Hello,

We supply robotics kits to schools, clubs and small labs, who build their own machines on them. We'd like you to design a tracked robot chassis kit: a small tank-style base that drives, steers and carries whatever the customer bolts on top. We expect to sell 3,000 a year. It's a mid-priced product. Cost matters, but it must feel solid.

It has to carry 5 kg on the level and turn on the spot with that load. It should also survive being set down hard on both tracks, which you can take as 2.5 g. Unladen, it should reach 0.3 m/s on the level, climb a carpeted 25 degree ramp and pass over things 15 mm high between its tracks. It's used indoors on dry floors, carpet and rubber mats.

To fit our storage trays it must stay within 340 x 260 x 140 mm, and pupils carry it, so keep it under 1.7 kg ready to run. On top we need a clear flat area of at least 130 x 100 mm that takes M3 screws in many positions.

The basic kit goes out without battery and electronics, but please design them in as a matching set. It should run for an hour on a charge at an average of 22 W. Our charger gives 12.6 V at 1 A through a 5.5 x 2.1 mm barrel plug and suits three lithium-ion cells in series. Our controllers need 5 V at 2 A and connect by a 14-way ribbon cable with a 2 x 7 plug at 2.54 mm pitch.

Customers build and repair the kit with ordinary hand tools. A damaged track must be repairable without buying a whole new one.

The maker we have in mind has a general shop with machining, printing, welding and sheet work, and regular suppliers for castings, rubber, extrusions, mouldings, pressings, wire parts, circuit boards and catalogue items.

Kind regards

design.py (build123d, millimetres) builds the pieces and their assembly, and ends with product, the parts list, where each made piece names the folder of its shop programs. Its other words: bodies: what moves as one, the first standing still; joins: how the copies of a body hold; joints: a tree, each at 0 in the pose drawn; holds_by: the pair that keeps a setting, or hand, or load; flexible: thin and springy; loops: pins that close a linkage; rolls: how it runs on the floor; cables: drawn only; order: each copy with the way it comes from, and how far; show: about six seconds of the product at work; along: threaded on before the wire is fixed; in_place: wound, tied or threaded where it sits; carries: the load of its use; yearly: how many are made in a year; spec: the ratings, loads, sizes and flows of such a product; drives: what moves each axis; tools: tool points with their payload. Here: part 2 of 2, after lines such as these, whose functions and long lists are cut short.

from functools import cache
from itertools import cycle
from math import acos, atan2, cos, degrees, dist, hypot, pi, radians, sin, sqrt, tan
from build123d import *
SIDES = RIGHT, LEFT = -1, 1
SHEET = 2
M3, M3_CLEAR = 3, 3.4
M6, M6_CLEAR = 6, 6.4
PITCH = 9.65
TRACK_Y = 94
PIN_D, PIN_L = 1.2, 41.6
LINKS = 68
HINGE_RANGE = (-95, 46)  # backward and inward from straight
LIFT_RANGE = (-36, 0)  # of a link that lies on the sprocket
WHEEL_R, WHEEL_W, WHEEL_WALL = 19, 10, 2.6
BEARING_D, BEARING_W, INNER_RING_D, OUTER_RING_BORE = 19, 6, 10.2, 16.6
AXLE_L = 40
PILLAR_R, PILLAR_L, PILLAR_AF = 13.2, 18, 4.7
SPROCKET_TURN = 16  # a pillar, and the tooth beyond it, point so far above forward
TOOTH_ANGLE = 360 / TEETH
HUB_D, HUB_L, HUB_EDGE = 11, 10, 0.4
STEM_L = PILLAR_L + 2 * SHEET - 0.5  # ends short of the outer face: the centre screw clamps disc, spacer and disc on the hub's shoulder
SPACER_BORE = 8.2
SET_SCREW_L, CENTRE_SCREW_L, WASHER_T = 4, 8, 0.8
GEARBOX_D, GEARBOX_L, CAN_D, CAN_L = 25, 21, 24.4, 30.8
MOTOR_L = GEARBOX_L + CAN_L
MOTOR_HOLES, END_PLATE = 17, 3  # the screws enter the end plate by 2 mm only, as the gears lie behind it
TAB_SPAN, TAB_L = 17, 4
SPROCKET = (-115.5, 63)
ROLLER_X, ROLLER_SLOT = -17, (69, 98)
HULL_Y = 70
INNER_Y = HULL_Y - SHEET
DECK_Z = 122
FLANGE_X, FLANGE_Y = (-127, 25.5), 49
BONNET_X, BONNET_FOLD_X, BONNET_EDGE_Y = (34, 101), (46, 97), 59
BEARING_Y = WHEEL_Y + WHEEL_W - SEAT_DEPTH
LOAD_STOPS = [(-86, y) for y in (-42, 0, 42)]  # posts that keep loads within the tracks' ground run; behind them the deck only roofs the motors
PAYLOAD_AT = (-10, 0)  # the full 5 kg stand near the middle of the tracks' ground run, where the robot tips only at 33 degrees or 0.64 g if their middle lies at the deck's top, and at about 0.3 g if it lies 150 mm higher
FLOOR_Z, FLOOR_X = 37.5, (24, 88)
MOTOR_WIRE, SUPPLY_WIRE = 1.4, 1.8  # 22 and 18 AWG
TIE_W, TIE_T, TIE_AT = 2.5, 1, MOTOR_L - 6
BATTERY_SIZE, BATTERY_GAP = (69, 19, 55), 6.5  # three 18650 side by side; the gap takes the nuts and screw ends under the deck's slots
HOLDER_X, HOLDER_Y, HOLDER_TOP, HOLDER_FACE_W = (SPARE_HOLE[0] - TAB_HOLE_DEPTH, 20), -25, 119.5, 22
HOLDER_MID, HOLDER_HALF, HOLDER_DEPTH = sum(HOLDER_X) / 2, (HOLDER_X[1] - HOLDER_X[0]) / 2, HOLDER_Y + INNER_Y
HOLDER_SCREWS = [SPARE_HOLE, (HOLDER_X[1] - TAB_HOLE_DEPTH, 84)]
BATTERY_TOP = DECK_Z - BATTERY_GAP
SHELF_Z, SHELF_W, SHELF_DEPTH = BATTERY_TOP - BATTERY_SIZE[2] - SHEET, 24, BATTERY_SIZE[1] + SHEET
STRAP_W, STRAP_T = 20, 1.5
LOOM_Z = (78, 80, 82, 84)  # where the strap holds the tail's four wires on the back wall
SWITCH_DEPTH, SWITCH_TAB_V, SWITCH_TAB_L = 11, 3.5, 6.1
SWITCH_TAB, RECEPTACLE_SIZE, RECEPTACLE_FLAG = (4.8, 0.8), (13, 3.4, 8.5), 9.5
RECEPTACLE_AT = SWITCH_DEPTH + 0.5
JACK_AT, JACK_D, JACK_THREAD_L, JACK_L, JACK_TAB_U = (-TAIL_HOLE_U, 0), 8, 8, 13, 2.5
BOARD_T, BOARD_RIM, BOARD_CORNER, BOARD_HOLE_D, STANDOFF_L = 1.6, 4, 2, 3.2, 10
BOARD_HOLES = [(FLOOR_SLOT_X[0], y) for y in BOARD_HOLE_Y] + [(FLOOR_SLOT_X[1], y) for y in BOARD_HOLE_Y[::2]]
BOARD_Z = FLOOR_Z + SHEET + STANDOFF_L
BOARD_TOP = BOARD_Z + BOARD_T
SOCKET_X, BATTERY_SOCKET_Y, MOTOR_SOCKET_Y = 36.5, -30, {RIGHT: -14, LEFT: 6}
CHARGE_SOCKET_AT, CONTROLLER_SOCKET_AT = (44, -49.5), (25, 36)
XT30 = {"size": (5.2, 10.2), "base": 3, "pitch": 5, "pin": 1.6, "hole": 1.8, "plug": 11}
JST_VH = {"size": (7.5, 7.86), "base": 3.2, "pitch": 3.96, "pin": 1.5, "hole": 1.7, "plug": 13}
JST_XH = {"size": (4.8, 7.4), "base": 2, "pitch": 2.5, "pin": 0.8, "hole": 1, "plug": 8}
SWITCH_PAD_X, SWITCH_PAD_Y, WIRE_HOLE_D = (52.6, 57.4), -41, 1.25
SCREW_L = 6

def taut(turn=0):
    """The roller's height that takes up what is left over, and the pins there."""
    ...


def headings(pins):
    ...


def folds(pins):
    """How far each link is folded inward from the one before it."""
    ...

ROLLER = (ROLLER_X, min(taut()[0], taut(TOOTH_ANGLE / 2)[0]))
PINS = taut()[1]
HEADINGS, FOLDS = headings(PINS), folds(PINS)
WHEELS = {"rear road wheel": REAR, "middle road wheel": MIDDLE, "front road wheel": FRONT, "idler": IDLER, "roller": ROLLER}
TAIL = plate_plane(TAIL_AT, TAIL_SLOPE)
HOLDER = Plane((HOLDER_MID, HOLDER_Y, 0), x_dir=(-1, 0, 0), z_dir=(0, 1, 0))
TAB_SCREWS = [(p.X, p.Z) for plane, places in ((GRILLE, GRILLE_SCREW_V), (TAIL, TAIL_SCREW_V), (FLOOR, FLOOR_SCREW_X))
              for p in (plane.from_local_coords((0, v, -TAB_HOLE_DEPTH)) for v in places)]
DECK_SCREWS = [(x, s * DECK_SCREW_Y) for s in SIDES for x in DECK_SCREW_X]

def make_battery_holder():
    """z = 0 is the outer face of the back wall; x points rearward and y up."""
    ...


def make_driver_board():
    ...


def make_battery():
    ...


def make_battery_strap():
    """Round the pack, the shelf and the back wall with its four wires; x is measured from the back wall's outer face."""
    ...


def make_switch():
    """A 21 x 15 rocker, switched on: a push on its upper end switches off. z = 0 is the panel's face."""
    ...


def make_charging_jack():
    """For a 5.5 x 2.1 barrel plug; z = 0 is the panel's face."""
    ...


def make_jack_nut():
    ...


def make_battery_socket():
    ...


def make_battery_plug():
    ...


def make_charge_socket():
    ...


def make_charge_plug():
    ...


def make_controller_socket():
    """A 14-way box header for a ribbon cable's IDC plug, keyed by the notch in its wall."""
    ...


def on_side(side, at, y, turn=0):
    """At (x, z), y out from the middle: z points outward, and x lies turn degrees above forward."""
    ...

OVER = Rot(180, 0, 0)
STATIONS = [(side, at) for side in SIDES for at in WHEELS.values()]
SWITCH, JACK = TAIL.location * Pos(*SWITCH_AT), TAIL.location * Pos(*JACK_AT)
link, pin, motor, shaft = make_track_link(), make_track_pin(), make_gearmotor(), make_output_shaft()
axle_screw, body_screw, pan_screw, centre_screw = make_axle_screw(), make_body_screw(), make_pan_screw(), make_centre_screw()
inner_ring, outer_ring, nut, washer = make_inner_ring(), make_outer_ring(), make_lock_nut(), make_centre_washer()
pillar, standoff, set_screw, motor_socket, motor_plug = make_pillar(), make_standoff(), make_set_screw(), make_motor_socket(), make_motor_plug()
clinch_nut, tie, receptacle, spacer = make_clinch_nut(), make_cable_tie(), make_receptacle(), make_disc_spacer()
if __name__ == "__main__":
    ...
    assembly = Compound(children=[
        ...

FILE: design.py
        *[on_side(s, at, INNER_Y) * OVER * nut for s, at in STATIONS],  # Lock nut
        *[Pos(x, s * TRACK_Y, z) * Rot(0, -way, 0) * link for s in SIDES for (x, z), way in zip(PINS, HEADINGS)],  # Track link
        *[on_side(s, at, TRACK_Y) * pin for s in SIDES for at in PINS],  # Track pin
        HOLDER.location * make_battery_holder(),  # Battery holder-1
        Pos(HOLDER_MID, HOLDER_Y - SHEET - BATTERY_SIZE[1] / 2, BATTERY_TOP) * make_battery(),  # Battery-1
        Pos(HOLDER_MID, HOLDER_Y, 0) * Plane.YZ.location * make_battery_strap(),  # Battery strap-1
        SWITCH * make_switch(),  # Main switch-1
        *[SWITCH * Pos(0, s * SWITCH_TAB_V, -RECEPTACLE_AT) * receptacle for s in (-1, 1)],  # Switch receptacle
        JACK * make_charging_jack(),  # Charging jack-1
        JACK * Pos(0, 0, -SHEET) * OVER * make_jack_nut(),  # Jack nut-1
        Pos(0, 0, BOARD_Z) * make_driver_board(),  # Driver board-1
        *[Pos(x, y, FLOOR_Z + SHEET) * standoff for x, y in BOARD_HOLES],  # Standoff
        *[Pos(x, y, z) * way * pan_screw for z, way in ((FLOOR_Z, OVER), (BOARD_TOP, Pos())) for x, y in BOARD_HOLES],  # Board screw, thread lock
        Pos(SOCKET_X, BATTERY_SOCKET_Y, BOARD_TOP) * make_battery_socket(),  # Battery socket-1
        Pos(SOCKET_X, BATTERY_SOCKET_Y, BOARD_TOP + XT30["base"]) * make_battery_plug(),  # Battery plug-1
        *[Pos(SOCKET_X, MOTOR_SOCKET_Y[s], BOARD_TOP) * motor_socket for s in SIDES],  # Motor socket
        *[Pos(SOCKET_X, MOTOR_SOCKET_Y[s], BOARD_TOP + JST_VH["base"]) * motor_plug for s in SIDES],  # Motor plug
        Pos(*CHARGE_SOCKET_AT, BOARD_TOP) * make_charge_socket(),  # Charge socket-1
        Pos(*CHARGE_SOCKET_AT, BOARD_TOP + JST_XH["base"]) * make_charge_plug(),  # Charge plug-1
        Pos(*CONTROLLER_SOCKET_AT, BOARD_TOP) * make_controller_socket(),  # Controller socket-1
    ])


# ---------------------------------------------------------------- the product

SIDE_NAMES = {RIGHT: "right", LEFT: "left"}
BLUE, BLACK = "#2f55e0 anodised aluminium", "#1c1e26 anodised aluminium"
BEARING = {"bought": "BEARING 626", "material": "steel", "finish": "#d4ccbe steel"}
NICKEL_PLATED = {"material": "steel", "finish": "nickel"}
PAN_SCREW = f"ISO7045 M3x{SCREW_L}"
GEARMOTOR = "DC gear motor 25GA-370, 12 V, 34:1, 150 rpm, 2 A rated, 4.5 A stalled, with suppression capacitors"


def copies(name, first, count=1):
    return [f"{name}-{first + k}" for k in range(count)]


def of_side(name, side, count=1):
    """The copies on that side, where each side has count of them."""
    return copies(name, 1 + count * (side == LEFT), count)


def of_roller(name, side):
    return of_side(name, side, len(WHEELS))[-1]


def sheet_piece(folder, finish=BLUE):
    return {"folder": folder, "material": "aluminium 5052-H32", "finish": finish}


def thread(male, d, pitch, start, end):
    return {"male": male, "d": d, "pitch": pitch, "from": start, "to": end}


def pillar_piece(length):
    return {"bought": f"hexagon standoff M3x{length}, female both ends", "material": "aluminium 6061-T6", "finish": BLACK,
            "threads": [thread(False, M3, 0.5, [0, 0, 0], [0, 0, length])]}


def put(what, way, travel):
    return {"put": what, "from": list(way), "travel": travel}


WHEEL_JOINTS = [f"{SIDE_NAMES[s]} {name}" for s in SIDES for name in WHEELS]
SPROCKET_COPIES = (("Output shaft", 1), ("Hub", 1), ("Set screw, thread lock", 1), ("Sprocket disc", 2), ("Disc spacer", 1), ("Pillar", 3),
                   ("Pillar screw, thread lock", 6), ("Centre washer", 1), ("Centre screw, thread lock", 1))
PLUGS = ["Battery plug-1", *copies("Motor plug", 1, 2), "Charge plug-1"]
SOCKETS = ["Battery socket-1", *copies("Motor socket", 1, 2), "Charge socket-1", "Controller socket-1"]
PLUG_WAY_X = (FLANGE_X[1] + BONNET_X[0]) / 2  # with the deck off, the plugs come and go between its flanges and the bonnet
UP, DOWN, AHEAD = (0, 0, 1), (0, 0, -1), (1, 0, 0)
AXLE_PIECES = ("Axle screw", "Axle sleeve", "Bearing inner ring", "Lock nut")
CROSS_PLATES = ("Grille-1", "Tail plate-1", "Floor plate-1")
DECK_NUTS, RECEPTACLES = copies("Clinch nut", 1, len(DECK_SCREWS)), copies("Switch receptacle", 1, 2)


def at_tabs(name, side):
    """The screws or nuts of one side's tabs, two for each cross plate."""
    return copies(name, 1 + len(DECK_SCREWS) + len(TAB_SCREWS) * (side == LEFT), len(TAB_SCREWS))


def at_holder(name):
    return copies(name, 1 + len(DECK_SCREWS) + 2 * len(TAB_SCREWS), len(HOLDER_SCREWS))


def nuts_of(plate, side):
    first = 2 * CROSS_PLATES.index(plate)
    return at_tabs("Clinch nut", side)[first:first + 2]


def clinched(plate):
    return [{"put": [plate]}, *[put(nuts_of(plate, s), (0, -s, 0), 5) for s in SIDES]]


def plugged(plugs, x):
    return {"put": plugs, "path": [[0, 0, 8], [PLUG_WAY_X - x, 0, 0], [0, 0, 70]]}


def motor_steps(s):
    out = (0, s, 0)
    return [{"put": of_side("Gearmotor", s) + of_side("Output shaft", s), "path": [[0, -14 * s, 0], [0, 0, -70]]},
            put(of_side("Motor collar", s), out, 15), put(of_side("Motor screw, thread lock", s, 2), out, 15), {"put": of_side("Cable tie", s), "in_place": "tied"}]


def wheel_steps(k):
    out, n = (0, STATIONS[k][0], 0), k + 1
    return [{"group": WHEEL_JOINTS[k], "steps": [
                {"put": [f"Wheel-{n}"]}, put([f"Bearing outer ring-{n}", f"Bearing inner ring-{n}"], out, 10),
                put([f"Axle screw-{n}"], out, AXLE_L + 5), put([f"Axle sleeve-{n}"], (0, -out[1], 0), AXLE_L)]},
            put([f"@{WHEEL_JOINTS[k]}"], out, AXLE_L + 5), put([f"Lock nut-{n}"], (0, -out[1], 0), 10)]


def sprocket_steps(s):
    out, back, name = (0, s, 0), (0, -s, 0), f"{SIDE_NAMES[s]} sprocket"
    (inner, outer), screws = of_side("Sprocket disc", s, 2), of_side("Pillar screw, thread lock", s, 6)
    radial = (cos(radians(SPROCKET_TURN)), 0, sin(radians(SPROCKET_TURN)))
    return [put(of_side("Hub", s), out, 15), put(of_side("Set screw, thread lock", s), radial, 10),
            {"group": name, "steps": [{"put": [inner]}, put(of_side("Pillar", s, 3), out, 5), put(screws[:3], back, 10)]},
            *[put(what, out, STEM_L + 5) for what in ([f"@{name}"], of_side("Disc spacer", s), [outer])], put(screws[3:], out, 10),
            put(of_side("Centre washer", s), out, 5), put(of_side("Centre screw, thread lock", s), out, 12)]


def track_steps(s):
    """Each link is pinned to the one before it. The pin that closes and opens the track lies ahead of the idler, where press and drift reach both its ends."""
    links, pins = of_side("Track link", s, LINKS), of_side("Track pin", s, LINKS)
    first = PINS.index(max(PINS))
    lay = [put([link], (-sin(radians(way)), 0, cos(radians(way))), 15) for link, way in zip(links, HEADINGS)]
    fasten = [put([pin], (0, s, 0), PIN_L + 2) for pin in pins]
    return [lay[first], *[steps[(first + k) % LINKS] for k in range(1, LINKS) for steps in (lay, fasten)], fasten[first]]


def link_body(s, k):
    return f"{SIDE_NAMES[s]} link {k + 1}"


def track_hinges(s):
    """Each link hangs on the one before it, and a loop closes the track."""
    return [{"name": f"{SIDE_NAMES[s]} hinge {k + 1}", "type": "hinge", "on": link_body(s, k - 1) if k else f"{SIDE_NAMES[s]} sprocket", "moves": link_body(s, k),
             "at": [x, s * TRACK_Y, z], "axis": [0, 1, 0], "limp": True, "range": [end - FOLDS[k] for end in HINGE_RANGE] if k else LIFT_RANGE}
            for k, (x, z) in enumerate(PINS)]


def track_pose(s, teeth):
    """Every joint of one side, when its sprocket has turned by so many teeth."""
    side, turn = SIDE_NAMES[s], teeth * TOOTH_ANGLE
    pins = taut(turn)[1]
    return {f"{side} drive": turn, **{f"{side} {wheel}": degrees(teeth * PITCH / WHEEL_R) for wheel in WHEELS},
            **{f"{side} hinge {k + 1}": fold - FOLDS[k] for k, fold in enumerate(folds(pins))},
            f"{side} hinge 1": HEADINGS[0] - headings(pins)[0] - turn}


def drive(*legs):
    right = left = 0
    for right_way, left_way in legs:
        for _ in range(10):
            right, left = right + right_way / 2, left + left_way / 2
            yield {"move": {**track_pose(RIGHT, right), **track_pose(LEFT, left), "roll": (right + left) / 2 * PITCH}, "seconds": 0.1, "steady": True}


def lead(d, colour, *points):
    """A wire through (place, direction) pairs."""
    return {"d": d, "finish": f"{colour} plastic", "through": [["frame", list(place), list(way)] for place, way in points]}


def plug_entry(kind, y, pole, x=SOCKET_X):
    return (x, y + pole * kind["pitch"] / 2, BOARD_TOP + kind["base"] + kind["plug"]), DOWN


def motor_lead(s, pole, colour, low):
    """From a solder tab back along the can under its tie, and forward in a slack loop that hangs lowest at low."""
    (x, z), y = SPROCKET, MOTOR_SOCKET_Y[s] + pole * JST_VH["pitch"] / 2
    tab_y, tie_y = INNER_Y - MOTOR_L - TAB_L, INNER_Y - TIE_AT
    tied_x, tied_z = x + (CAN_D + MOTOR_WIRE) / 2 + 0.1, z + pole * (MOTOR_WIRE / 2 + 0.05)
    return lead(MOTOR_WIRE, colour, ((x, s * tab_y, z + pole * TAB_SPAN / 2), (0, -s, 0)), ((x + 6.5, s * (tab_y - 7), z + pole * 5), (1, 0, -0.6 * pole)),
                *[((tied_x, s * along, tied_z), (0, s, 0)) for along in (tab_y + 1, tie_y + 2)], ((tied_x + 9, s * (tie_y + 9), tied_z + pole), AHEAD),
                ((-58, (s * tie_y + low[1]) / 2, 56 + 2 * pole), (1, -0.3 * s, -0.3)), (low, AHEAD), ((20, y, 66), UP), ((28, y, 75), AHEAD),
                plug_entry(JST_VH, MOTOR_SOCKET_Y[s], pole))


def battery_lead(pole, colour, low):
    y = BATTERY_SOCKET_Y + pole * XT30["pitch"] / 2
    return lead(SUPPLY_WIRE, colour, ((-46, y - 3, SHELF_Z + SHEET), DOWN), ((low[0], y, low[1]), AHEAD),
                ((23.5, y, 65), UP), ((30, y, 72), AHEAD), plug_entry(XT30, BATTERY_SOCKET_Y, pole))


def loom(z):
    """Along the holder's back wall, under the battery's strap."""
    return [((x, HOLDER_Y + SUPPLY_WIRE / 2 + 0.1, z), AHEAD) for x in (HOLDER_X[0], HOLDER_MID, HOLDER_X[1] + 8)]


def switch_lead(pole, pad_x, z):
    """From a receptacle over the right motor, and down to its pad."""
    start = (SWITCH * Pos(-RECEPTACLE_FLAG, pole * SWITCH_TAB_V, SUPPLY_WIRE - RECEPTACLE_AT - RECEPTACLE_SIZE[2])).position
    y = -28 - 2 * pole
    return lead(SUPPLY_WIRE, "red", (start, (0, 1, 0)), ((start.X, y, 70), UP), ((SPROCKET[0] - 8, y, z + 1), AHEAD), *loom(z),
                ((pad_x - 4, SWITCH_PAD_Y + 7, z), (1, -1.5, 0)), ((pad_x, SWITCH_PAD_Y, 65), DOWN), ((pad_x, SWITCH_PAD_Y, BOARD_TOP), DOWN))


def charge_lead(pole, colour, z):
    """From a tab of the jack over the left motor, and down to its plug."""
    start, (x, y) = (JACK * Pos(pole * JACK_TAB_U, 0, -JACK_L)).position, CHARGE_SOCKET_AT
    return lead(MOTOR_WIRE, colour, (start, -TAIL.z_dir), ((start.X + 9, start.Y - 4, 68), UP), ((SPROCKET[0] - 5, start.Y - 14, z), (1, -1, 0)), *loom(z),
                ((x, y + 14, z), (0, -1, 0)), plug_entry(JST_XH, y, pole, x))


product = {
    "name": "Tracked robot tank chassis",
    "yearly": 3000,
    "pieces": {
        "Hull": sheet_piece("hull"),
        "Deck": sheet_piece("deck"),
        "Grille": sheet_piece("grille"),
        "Tail plate": sheet_piece("tail_plate"),
        "Floor plate": sheet_piece("floor_plate"),
        "Sprocket disc": sheet_piece("sprocket_disc"),
        "Motor collar": sheet_piece("motor_collar", BLACK),
        "Battery holder": sheet_piece("battery_holder", BLACK),
        "Hub": {"folder": "hub", "material": "aluminium 6061-T6", "finish": "aluminium"},
        "Wheel": {"folder": "wheel", "material": "ABS", "finish": "#26242a plastic"},
        "Axle sleeve": {"folder": "axle_sleeve", "material": "PA6-GF30", "finish": "#cfc8bc plastic"},
        "Track link": {"folder": "track_link", "material": "PA6", "finish": "#37383c plastic"},
        "Track pin": {"folder": "track_pin", "material": "cold-heading steel C10C", "finish": "zinc steel"},
        "Driver board": {"folder": "driver_board", "material": "FR4", "finish": "blue plastic"},
        "Gearmotor": {"bought": GEARMOTOR, "material": "steel", "finish": "zinc steel", "grams": 88,
                      "threads": [thread(False, M3, 0.5, [s * MOTOR_HOLES / 2, 0, 0], [s * MOTOR_HOLES / 2, 0, -END_PLATE]) for s in SIDES]},
        "Output shaft": {"bought": GEARMOTOR, "material": "steel", "finish": "steel", "grams": 2},
        "Bearing outer ring": {**BEARING, "grams": 5.9},  # with balls and shields; a 626-2Z weighs 8.4 g in all
        "Bearing inner ring": {**BEARING, "grams": 2.5},
        "Axle screw": {"bought": f"cross recessed binding head screw JIS B 1111 M6x{AXLE_L}", **NICKEL_PLATED,
                       "threads": [thread(True, M6, 1, [0, 0, 0], [0, 0, -AXLE_L])]},
        "Lock nut": {"bought": "ISO7040 M6", **NICKEL_PLATED},
        "Body screw, thread lock": {"bought": f"cross recessed truss head screw JIS B 1111 M3x{SCREW_L}", **NICKEL_PLATED,
                                    "threads": [thread(True, M3, 0.5, [0, 0, 0], [0, 0, -SCREW_L])]},
        "Clinch nut": {"bought": "CLINCH M3", "material": "steel", "finish": "zinc steel"},
        "Cable tie": {"bought": "cable tie 2.5 x 150", "material": "PA6", "finish": "black plastic", "flexible": True},
        "Switch receptacle": {"bought": "insulated flag receptacle 4.8 x 0.8, 15 A", "material": "PA6", "finish": "black plastic"},
        "Motor screw, thread lock": {"bought": PAN_SCREW, **NICKEL_PLATED},
        "Pillar screw, thread lock": {"bought": PAN_SCREW, **NICKEL_PLATED},
        "Board screw, thread lock": {"bought": PAN_SCREW, **NICKEL_PLATED},
        "Stop screw, thread lock": {"bought": PAN_SCREW, **NICKEL_PLATED},
        "Centre screw, thread lock": {"bought": f"ISO7045 M4x{CENTRE_SCREW_L}", **NICKEL_PLATED},
        "Centre washer": {"bought": "ISO7089 M4", **NICKEL_PLATED},
        "Set screw, thread lock": {"bought": f"ISO4026 M3x{SET_SCREW_L}"},
        "Pillar": pillar_piece(PILLAR_L),
        "Disc spacer": {"bought": f"round spacer {SPACER_BORE} x {HUB_D} x {PILLAR_L}", "material": "aluminium 6061-T6", "finish": BLACK},
        "Standoff": pillar_piece(STANDOFF_L),
        "Load stop": pillar_piece(STANDOFF_L),
        "Battery": {"bought": "lithium-ion battery pack 11.1 V 2.2 Ah, three sleeved 18650 power cells, 10 A lasting and 20 A peak, with balancing protection circuit, thermistor and lead",
                    "material": "PVC", "finish": "#2a262b plastic", "grams": 160},
        "Battery strap": {"bought": f"hook-and-loop strap {STRAP_W} x 200", "material": "PA6", "finish": "#2a262b plastic", "flexible": True, "grams": 3},
        "Main switch": {"bought": "snap-in rocker switch 21 x 15, 16 A at 12 V DC, 100 A inrush", "material": "PA6", "finish": "black plastic"},
        "Charging jack": {"bought": "JACK 5.5x2.1", "finish": "black plastic"},
        "Jack nut": {"bought": f"ISO4035 M{JACK_D}x1", **NICKEL_PLATED},
        "Battery socket": {"bought": "connector XT30UPB-M, 15 A", "material": "PA6", "finish": "yellow plastic"},
        "Battery plug": {"bought": "connector XT30U-F, 15 A", "material": "PA6", "finish": "yellow plastic"},
        "Motor socket": {"bought": "connector JST B2P-VH-BK, 10 A", "material": "PA6", "finish": "black plastic"},
        "Motor plug": {"bought": "connector JST VHR-2N-BK, 10 A", "material": "PA6", "finish": "black plastic"},
        "Charge socket": {"bought": "connector JST B2B-XH-A-BK, 3 A", "material": "PA6", "finish": "black plastic"},
        "Charge plug": {"bought": "connector JST XHP-2-BK, 3 A", "material": "PA6", "finish": "black plastic"},
        "Controller socket": {"bought": "connector, box header 2 x 7 at 2.54 mm, 1 A a pin", "material": "PBT-GF30", "finish": "black plastic"},
    },
    "bodies": {
        "frame": ["Hull-1"],
        **{f"{SIDE_NAMES[s]} sprocket": [copy for name, count in SPROCKET_COPIES for copy in of_side(name, s, count)] for s in SIDES},
        **{f"{SIDE_NAMES[s]} roller axle": [of_roller(name, s) for name in AXLE_PIECES] for s in SIDES},
        **{name: [f"Wheel-{k + 1}", f"Bearing outer ring-{k + 1}"] for k, name in enumerate(WHEEL_JOINTS)},
        **{link_body(s, k): [of_side(name, s, LINKS)[k] for name in ("Track link", "Track pin")] for s in SIDES for k in range(LINKS)},
    },
    "joins": [
        *[[f"Bearing outer ring-{k + 1}", f"Wheel-{k + 1}", "press"] for k in range(len(STATIONS))],
        *[[f"Track pin-{k + 1}", f"Track link-{k + 1}", "press"] for k in range(2 * LINKS)],
        *[[nut, "Hull-1", "press"] for nut in DECK_NUTS], *[[nut, plate, "press"] for plate in CROSS_PLATES for s in SIDES for nut in nuts_of(plate, s)],
        *[[*of_side("Cable tie", s), *of_side("Gearmotor", s), "tie"] for s in SIDES],
        *[[nut, "Battery holder-1", "press"] for nut in at_holder("Clinch nut")],
        ["Battery strap-1", "Battery holder-1", "tie"], ["Battery strap-1", "Battery-1", "tie"],
        ["Main switch-1", "Tail plate-1", "snap"], *[[name, "Driver board-1", "solder"] for name in SOCKETS],
        # Plugs and receptacles go on and off by hand, held by their sprung contacts and, on the motor plugs, a latch
        *[[name, held_by, "press"] for name, held_by in zip(PLUGS, SOCKETS)], *[[name, "Main switch-1", "press"] for name in RECEPTACLES],
    ],
    "joints": [
        *[{"name": f"{SIDE_NAMES[s]} drive", "type": "hinge", "on": "frame", "moves": f"{SIDE_NAMES[s]} sprocket",
           "at": [SPROCKET[0], s * INNER_Y, SPROCKET[1]], "axis": [0, 1, 0]} for s in SIDES],
        *[{"name": f"{SIDE_NAMES[s]} tension", "type": "slide", "on": "frame", "moves": f"{SIDE_NAMES[s]} roller axle", "at": [ROLLER_X, s * HULL_Y, ROLLER[1]], "axis": UP,
           "range": [ROLLER_SLOT[0] + M6 / 2 - ROLLER[1], 0], "holds_by": [of_roller("Lock nut", s), "Hull-1"]} for s in SIDES],  # the taut track ends its way up; a longer one lets it rise 3 mm more, and the idler go forward
        *[{"name": name, "type": "hinge", "on": f"{name} axle" if name.endswith("roller") else "frame", "moves": name, "at": [x, s * (BEARING_Y + BEARING_W / 2), z], "axis": [0, 1, 0]}
          for name, (s, (x, z)) in zip(WHEEL_JOINTS, STATIONS)],
        *[joint for s in SIDES for joint in track_hinges(s)],
    ],
    "loops": [{"between": [link_body(s, LINKS - 1), link_body(s, 0)], "at": [PINS[0][0], s * TRACK_Y, PINS[0][1]], "axis": [0, 1, 0]} for s in SIDES],
    "rolls": {"along": [1, 0, 0], "wheels": []},
    # Ratings at 12 V; the speed is the free one, and falls to 600 at the rated torque
    "drives": [{"joint": f"{SIDE_NAMES[s]} drive", "by": of_side("Gearmotor", s) + of_side("Output shaft", s), "rated": 0.29, "peak": 0.93, "speed": 900, "brake": False} for s in SIDES],
    "tools": [{"on": "Deck-1", "at": [*PAYLOAD_AT, DECK_Z + SHEET], "payload_kg": 5}],
    # Motor rail: battery, 11.1 V (12.6 charged) -> 18 AWG lead -> XT30 (J1) -> 10 A slow fuse (F1) -> main switch on the tail, on two 18 AWG wires (SW1)
    #   -> both H-bridges and the converter. 5 A rated, 10 A with both motors stalled, 19 A for some 50 ms if a full reversal came without its ramp. The switch cuts it all.
    # Right motor: H-bridge U1 (VNH5019, 30 A peak) -> resettable fuse F2 -> JST VH (J2) -> two 22 AWG leads. Left motor: U2 -> F3 -> J3 -> the same.
    #   F2 and F3 hold the rated 2 A and trip from 3.5 A: they open a stalled motor in about 10 s, and close again when the drive is released.
    # 5 V rail: converter U3 on the motor rail, 2 A -> controller socket (J4), for the user's controller and sensors.
    # J4 also has, for each bridge, two direction inputs, PWM, the motor's current (0.14 V an ampere) and enable/fault. Equal inputs ask for a stop.
    #   Microcontroller U4 stands between these inputs and the bridges, and ramps each motor: 0.5 s from rest to full speed, and as long back.
    #   Its ribbon cable comes with the controller, and rises through the deck's left opening; until then J4 stands empty.
    # Charging: a 12.6 V 1 A lithium charger -> jack on the tail -> two 22 AWG wires -> JST XH (J5) -> blocking diode D3 -> F1 -> battery, with the switch off.
    # It has no brakes, encoders, sensors or fans.
    "cables": [
        battery_lead(-1, "red", (-17, 41.5)), battery_lead(1, "black", (-15, 49)),
        motor_lead(RIGHT, -1, "blue", (-9, -21, 37)), motor_lead(RIGHT, 1, "black", (-12, -13, 52)),
        motor_lead(LEFT, -1, "blue", (-12, 2, 47)), motor_lead(LEFT, 1, "black", (-12, 7, 54)),
        *[switch_lead(pole, x, z) for pole, x, z in zip((-1, 1), SWITCH_PAD_X, LOOM_Z)],
        charge_lead(1, "red", LOOM_Z[2]), charge_lead(-1, "black", LOOM_Z[3]),
    ],
    "carries": [{"on": ["Deck-1"], "newtons": 49}],
    "spec": {"size": [300, 230, 134], "grams": 1100 + 160 + 45,
             "volts": 11.1, "watts": 22, "run_hours": 1},
    "order": [
        {"put": ["Hull-1"]}, put(DECK_NUTS, DOWN, 5),
        *[step for s in SIDES for step in motor_steps(s) + sprocket_steps(s)],
        {"group": "floor", "steps": [
            *clinched("Floor plate-1"), put(copies("Standoff", 1, len(BOARD_HOLES)), UP, 5), put(copies("Board screw, thread lock", 1, len(BOARD_HOLES)), DOWN, 10),
            {"group": "board", "steps": [{"put": ["Driver board-1"]}, put(SOCKETS, UP, 5)]},
            put(["@board"], UP, 10), put(copies("Board screw, thread lock", 1 + len(BOARD_HOLES), len(BOARD_HOLES)), UP, 10)]},
        put(["@floor"], DOWN, 60),
        {"group": "grille", "steps": clinched("Grille-1")}, put(["@grille"], AHEAD, 50),
        {"group": "tail", "steps": [*clinched("Tail plate-1"), put(["Main switch-1", "Charging jack-1"], TAIL.z_dir, 20), put(["Jack nut-1", *RECEPTACLES], -TAIL.z_dir, 15)]},
        put(["@tail"], (-1, 0, 0), 30),
        *[put(at_tabs("Body screw, thread lock", s), (0, s, 0), 10) for s in SIDES],
        *[step for k in range(len(STATIONS)) for step in wheel_steps(k)],
        *[step for s in SIDES for step in track_steps(s)],
        {"group": "holder", "steps": [{"put": ["Battery holder-1"]}, put(at_holder("Clinch nut"), (0, 1, 0), 5)]},
        {"put": ["@holder"], "path": [[0, 22, 0], [0, 0, 70]]}, put(at_holder("Body screw, thread lock"), (0, RIGHT, 0), 10),
        put(["Battery-1"], UP, 70), {"put": ["Battery strap-1"], "in_place": "tied"},
        plugged(PLUGS[-1:], CHARGE_SOCKET_AT[0]), plugged(PLUGS[:-1], SOCKET_X),
        {"group": "deck", "steps": [
            {"put": ["Deck-1"]}, put(copies("Load stop", 1, len(LOAD_STOPS)), UP, 5), put(copies("Stop screw, thread lock", 1, len(LOAD_STOPS)), DOWN, 10)]},
        put(["@deck"], UP, 10), put(copies("Body screw, thread lock", 1, len(DECK_SCREWS)), UP, 10),
    ],
    "show": list(drive((1, 1), (-1, -1), (1, 0), (-1, 1), (1, 0), (-1, -1))),
}
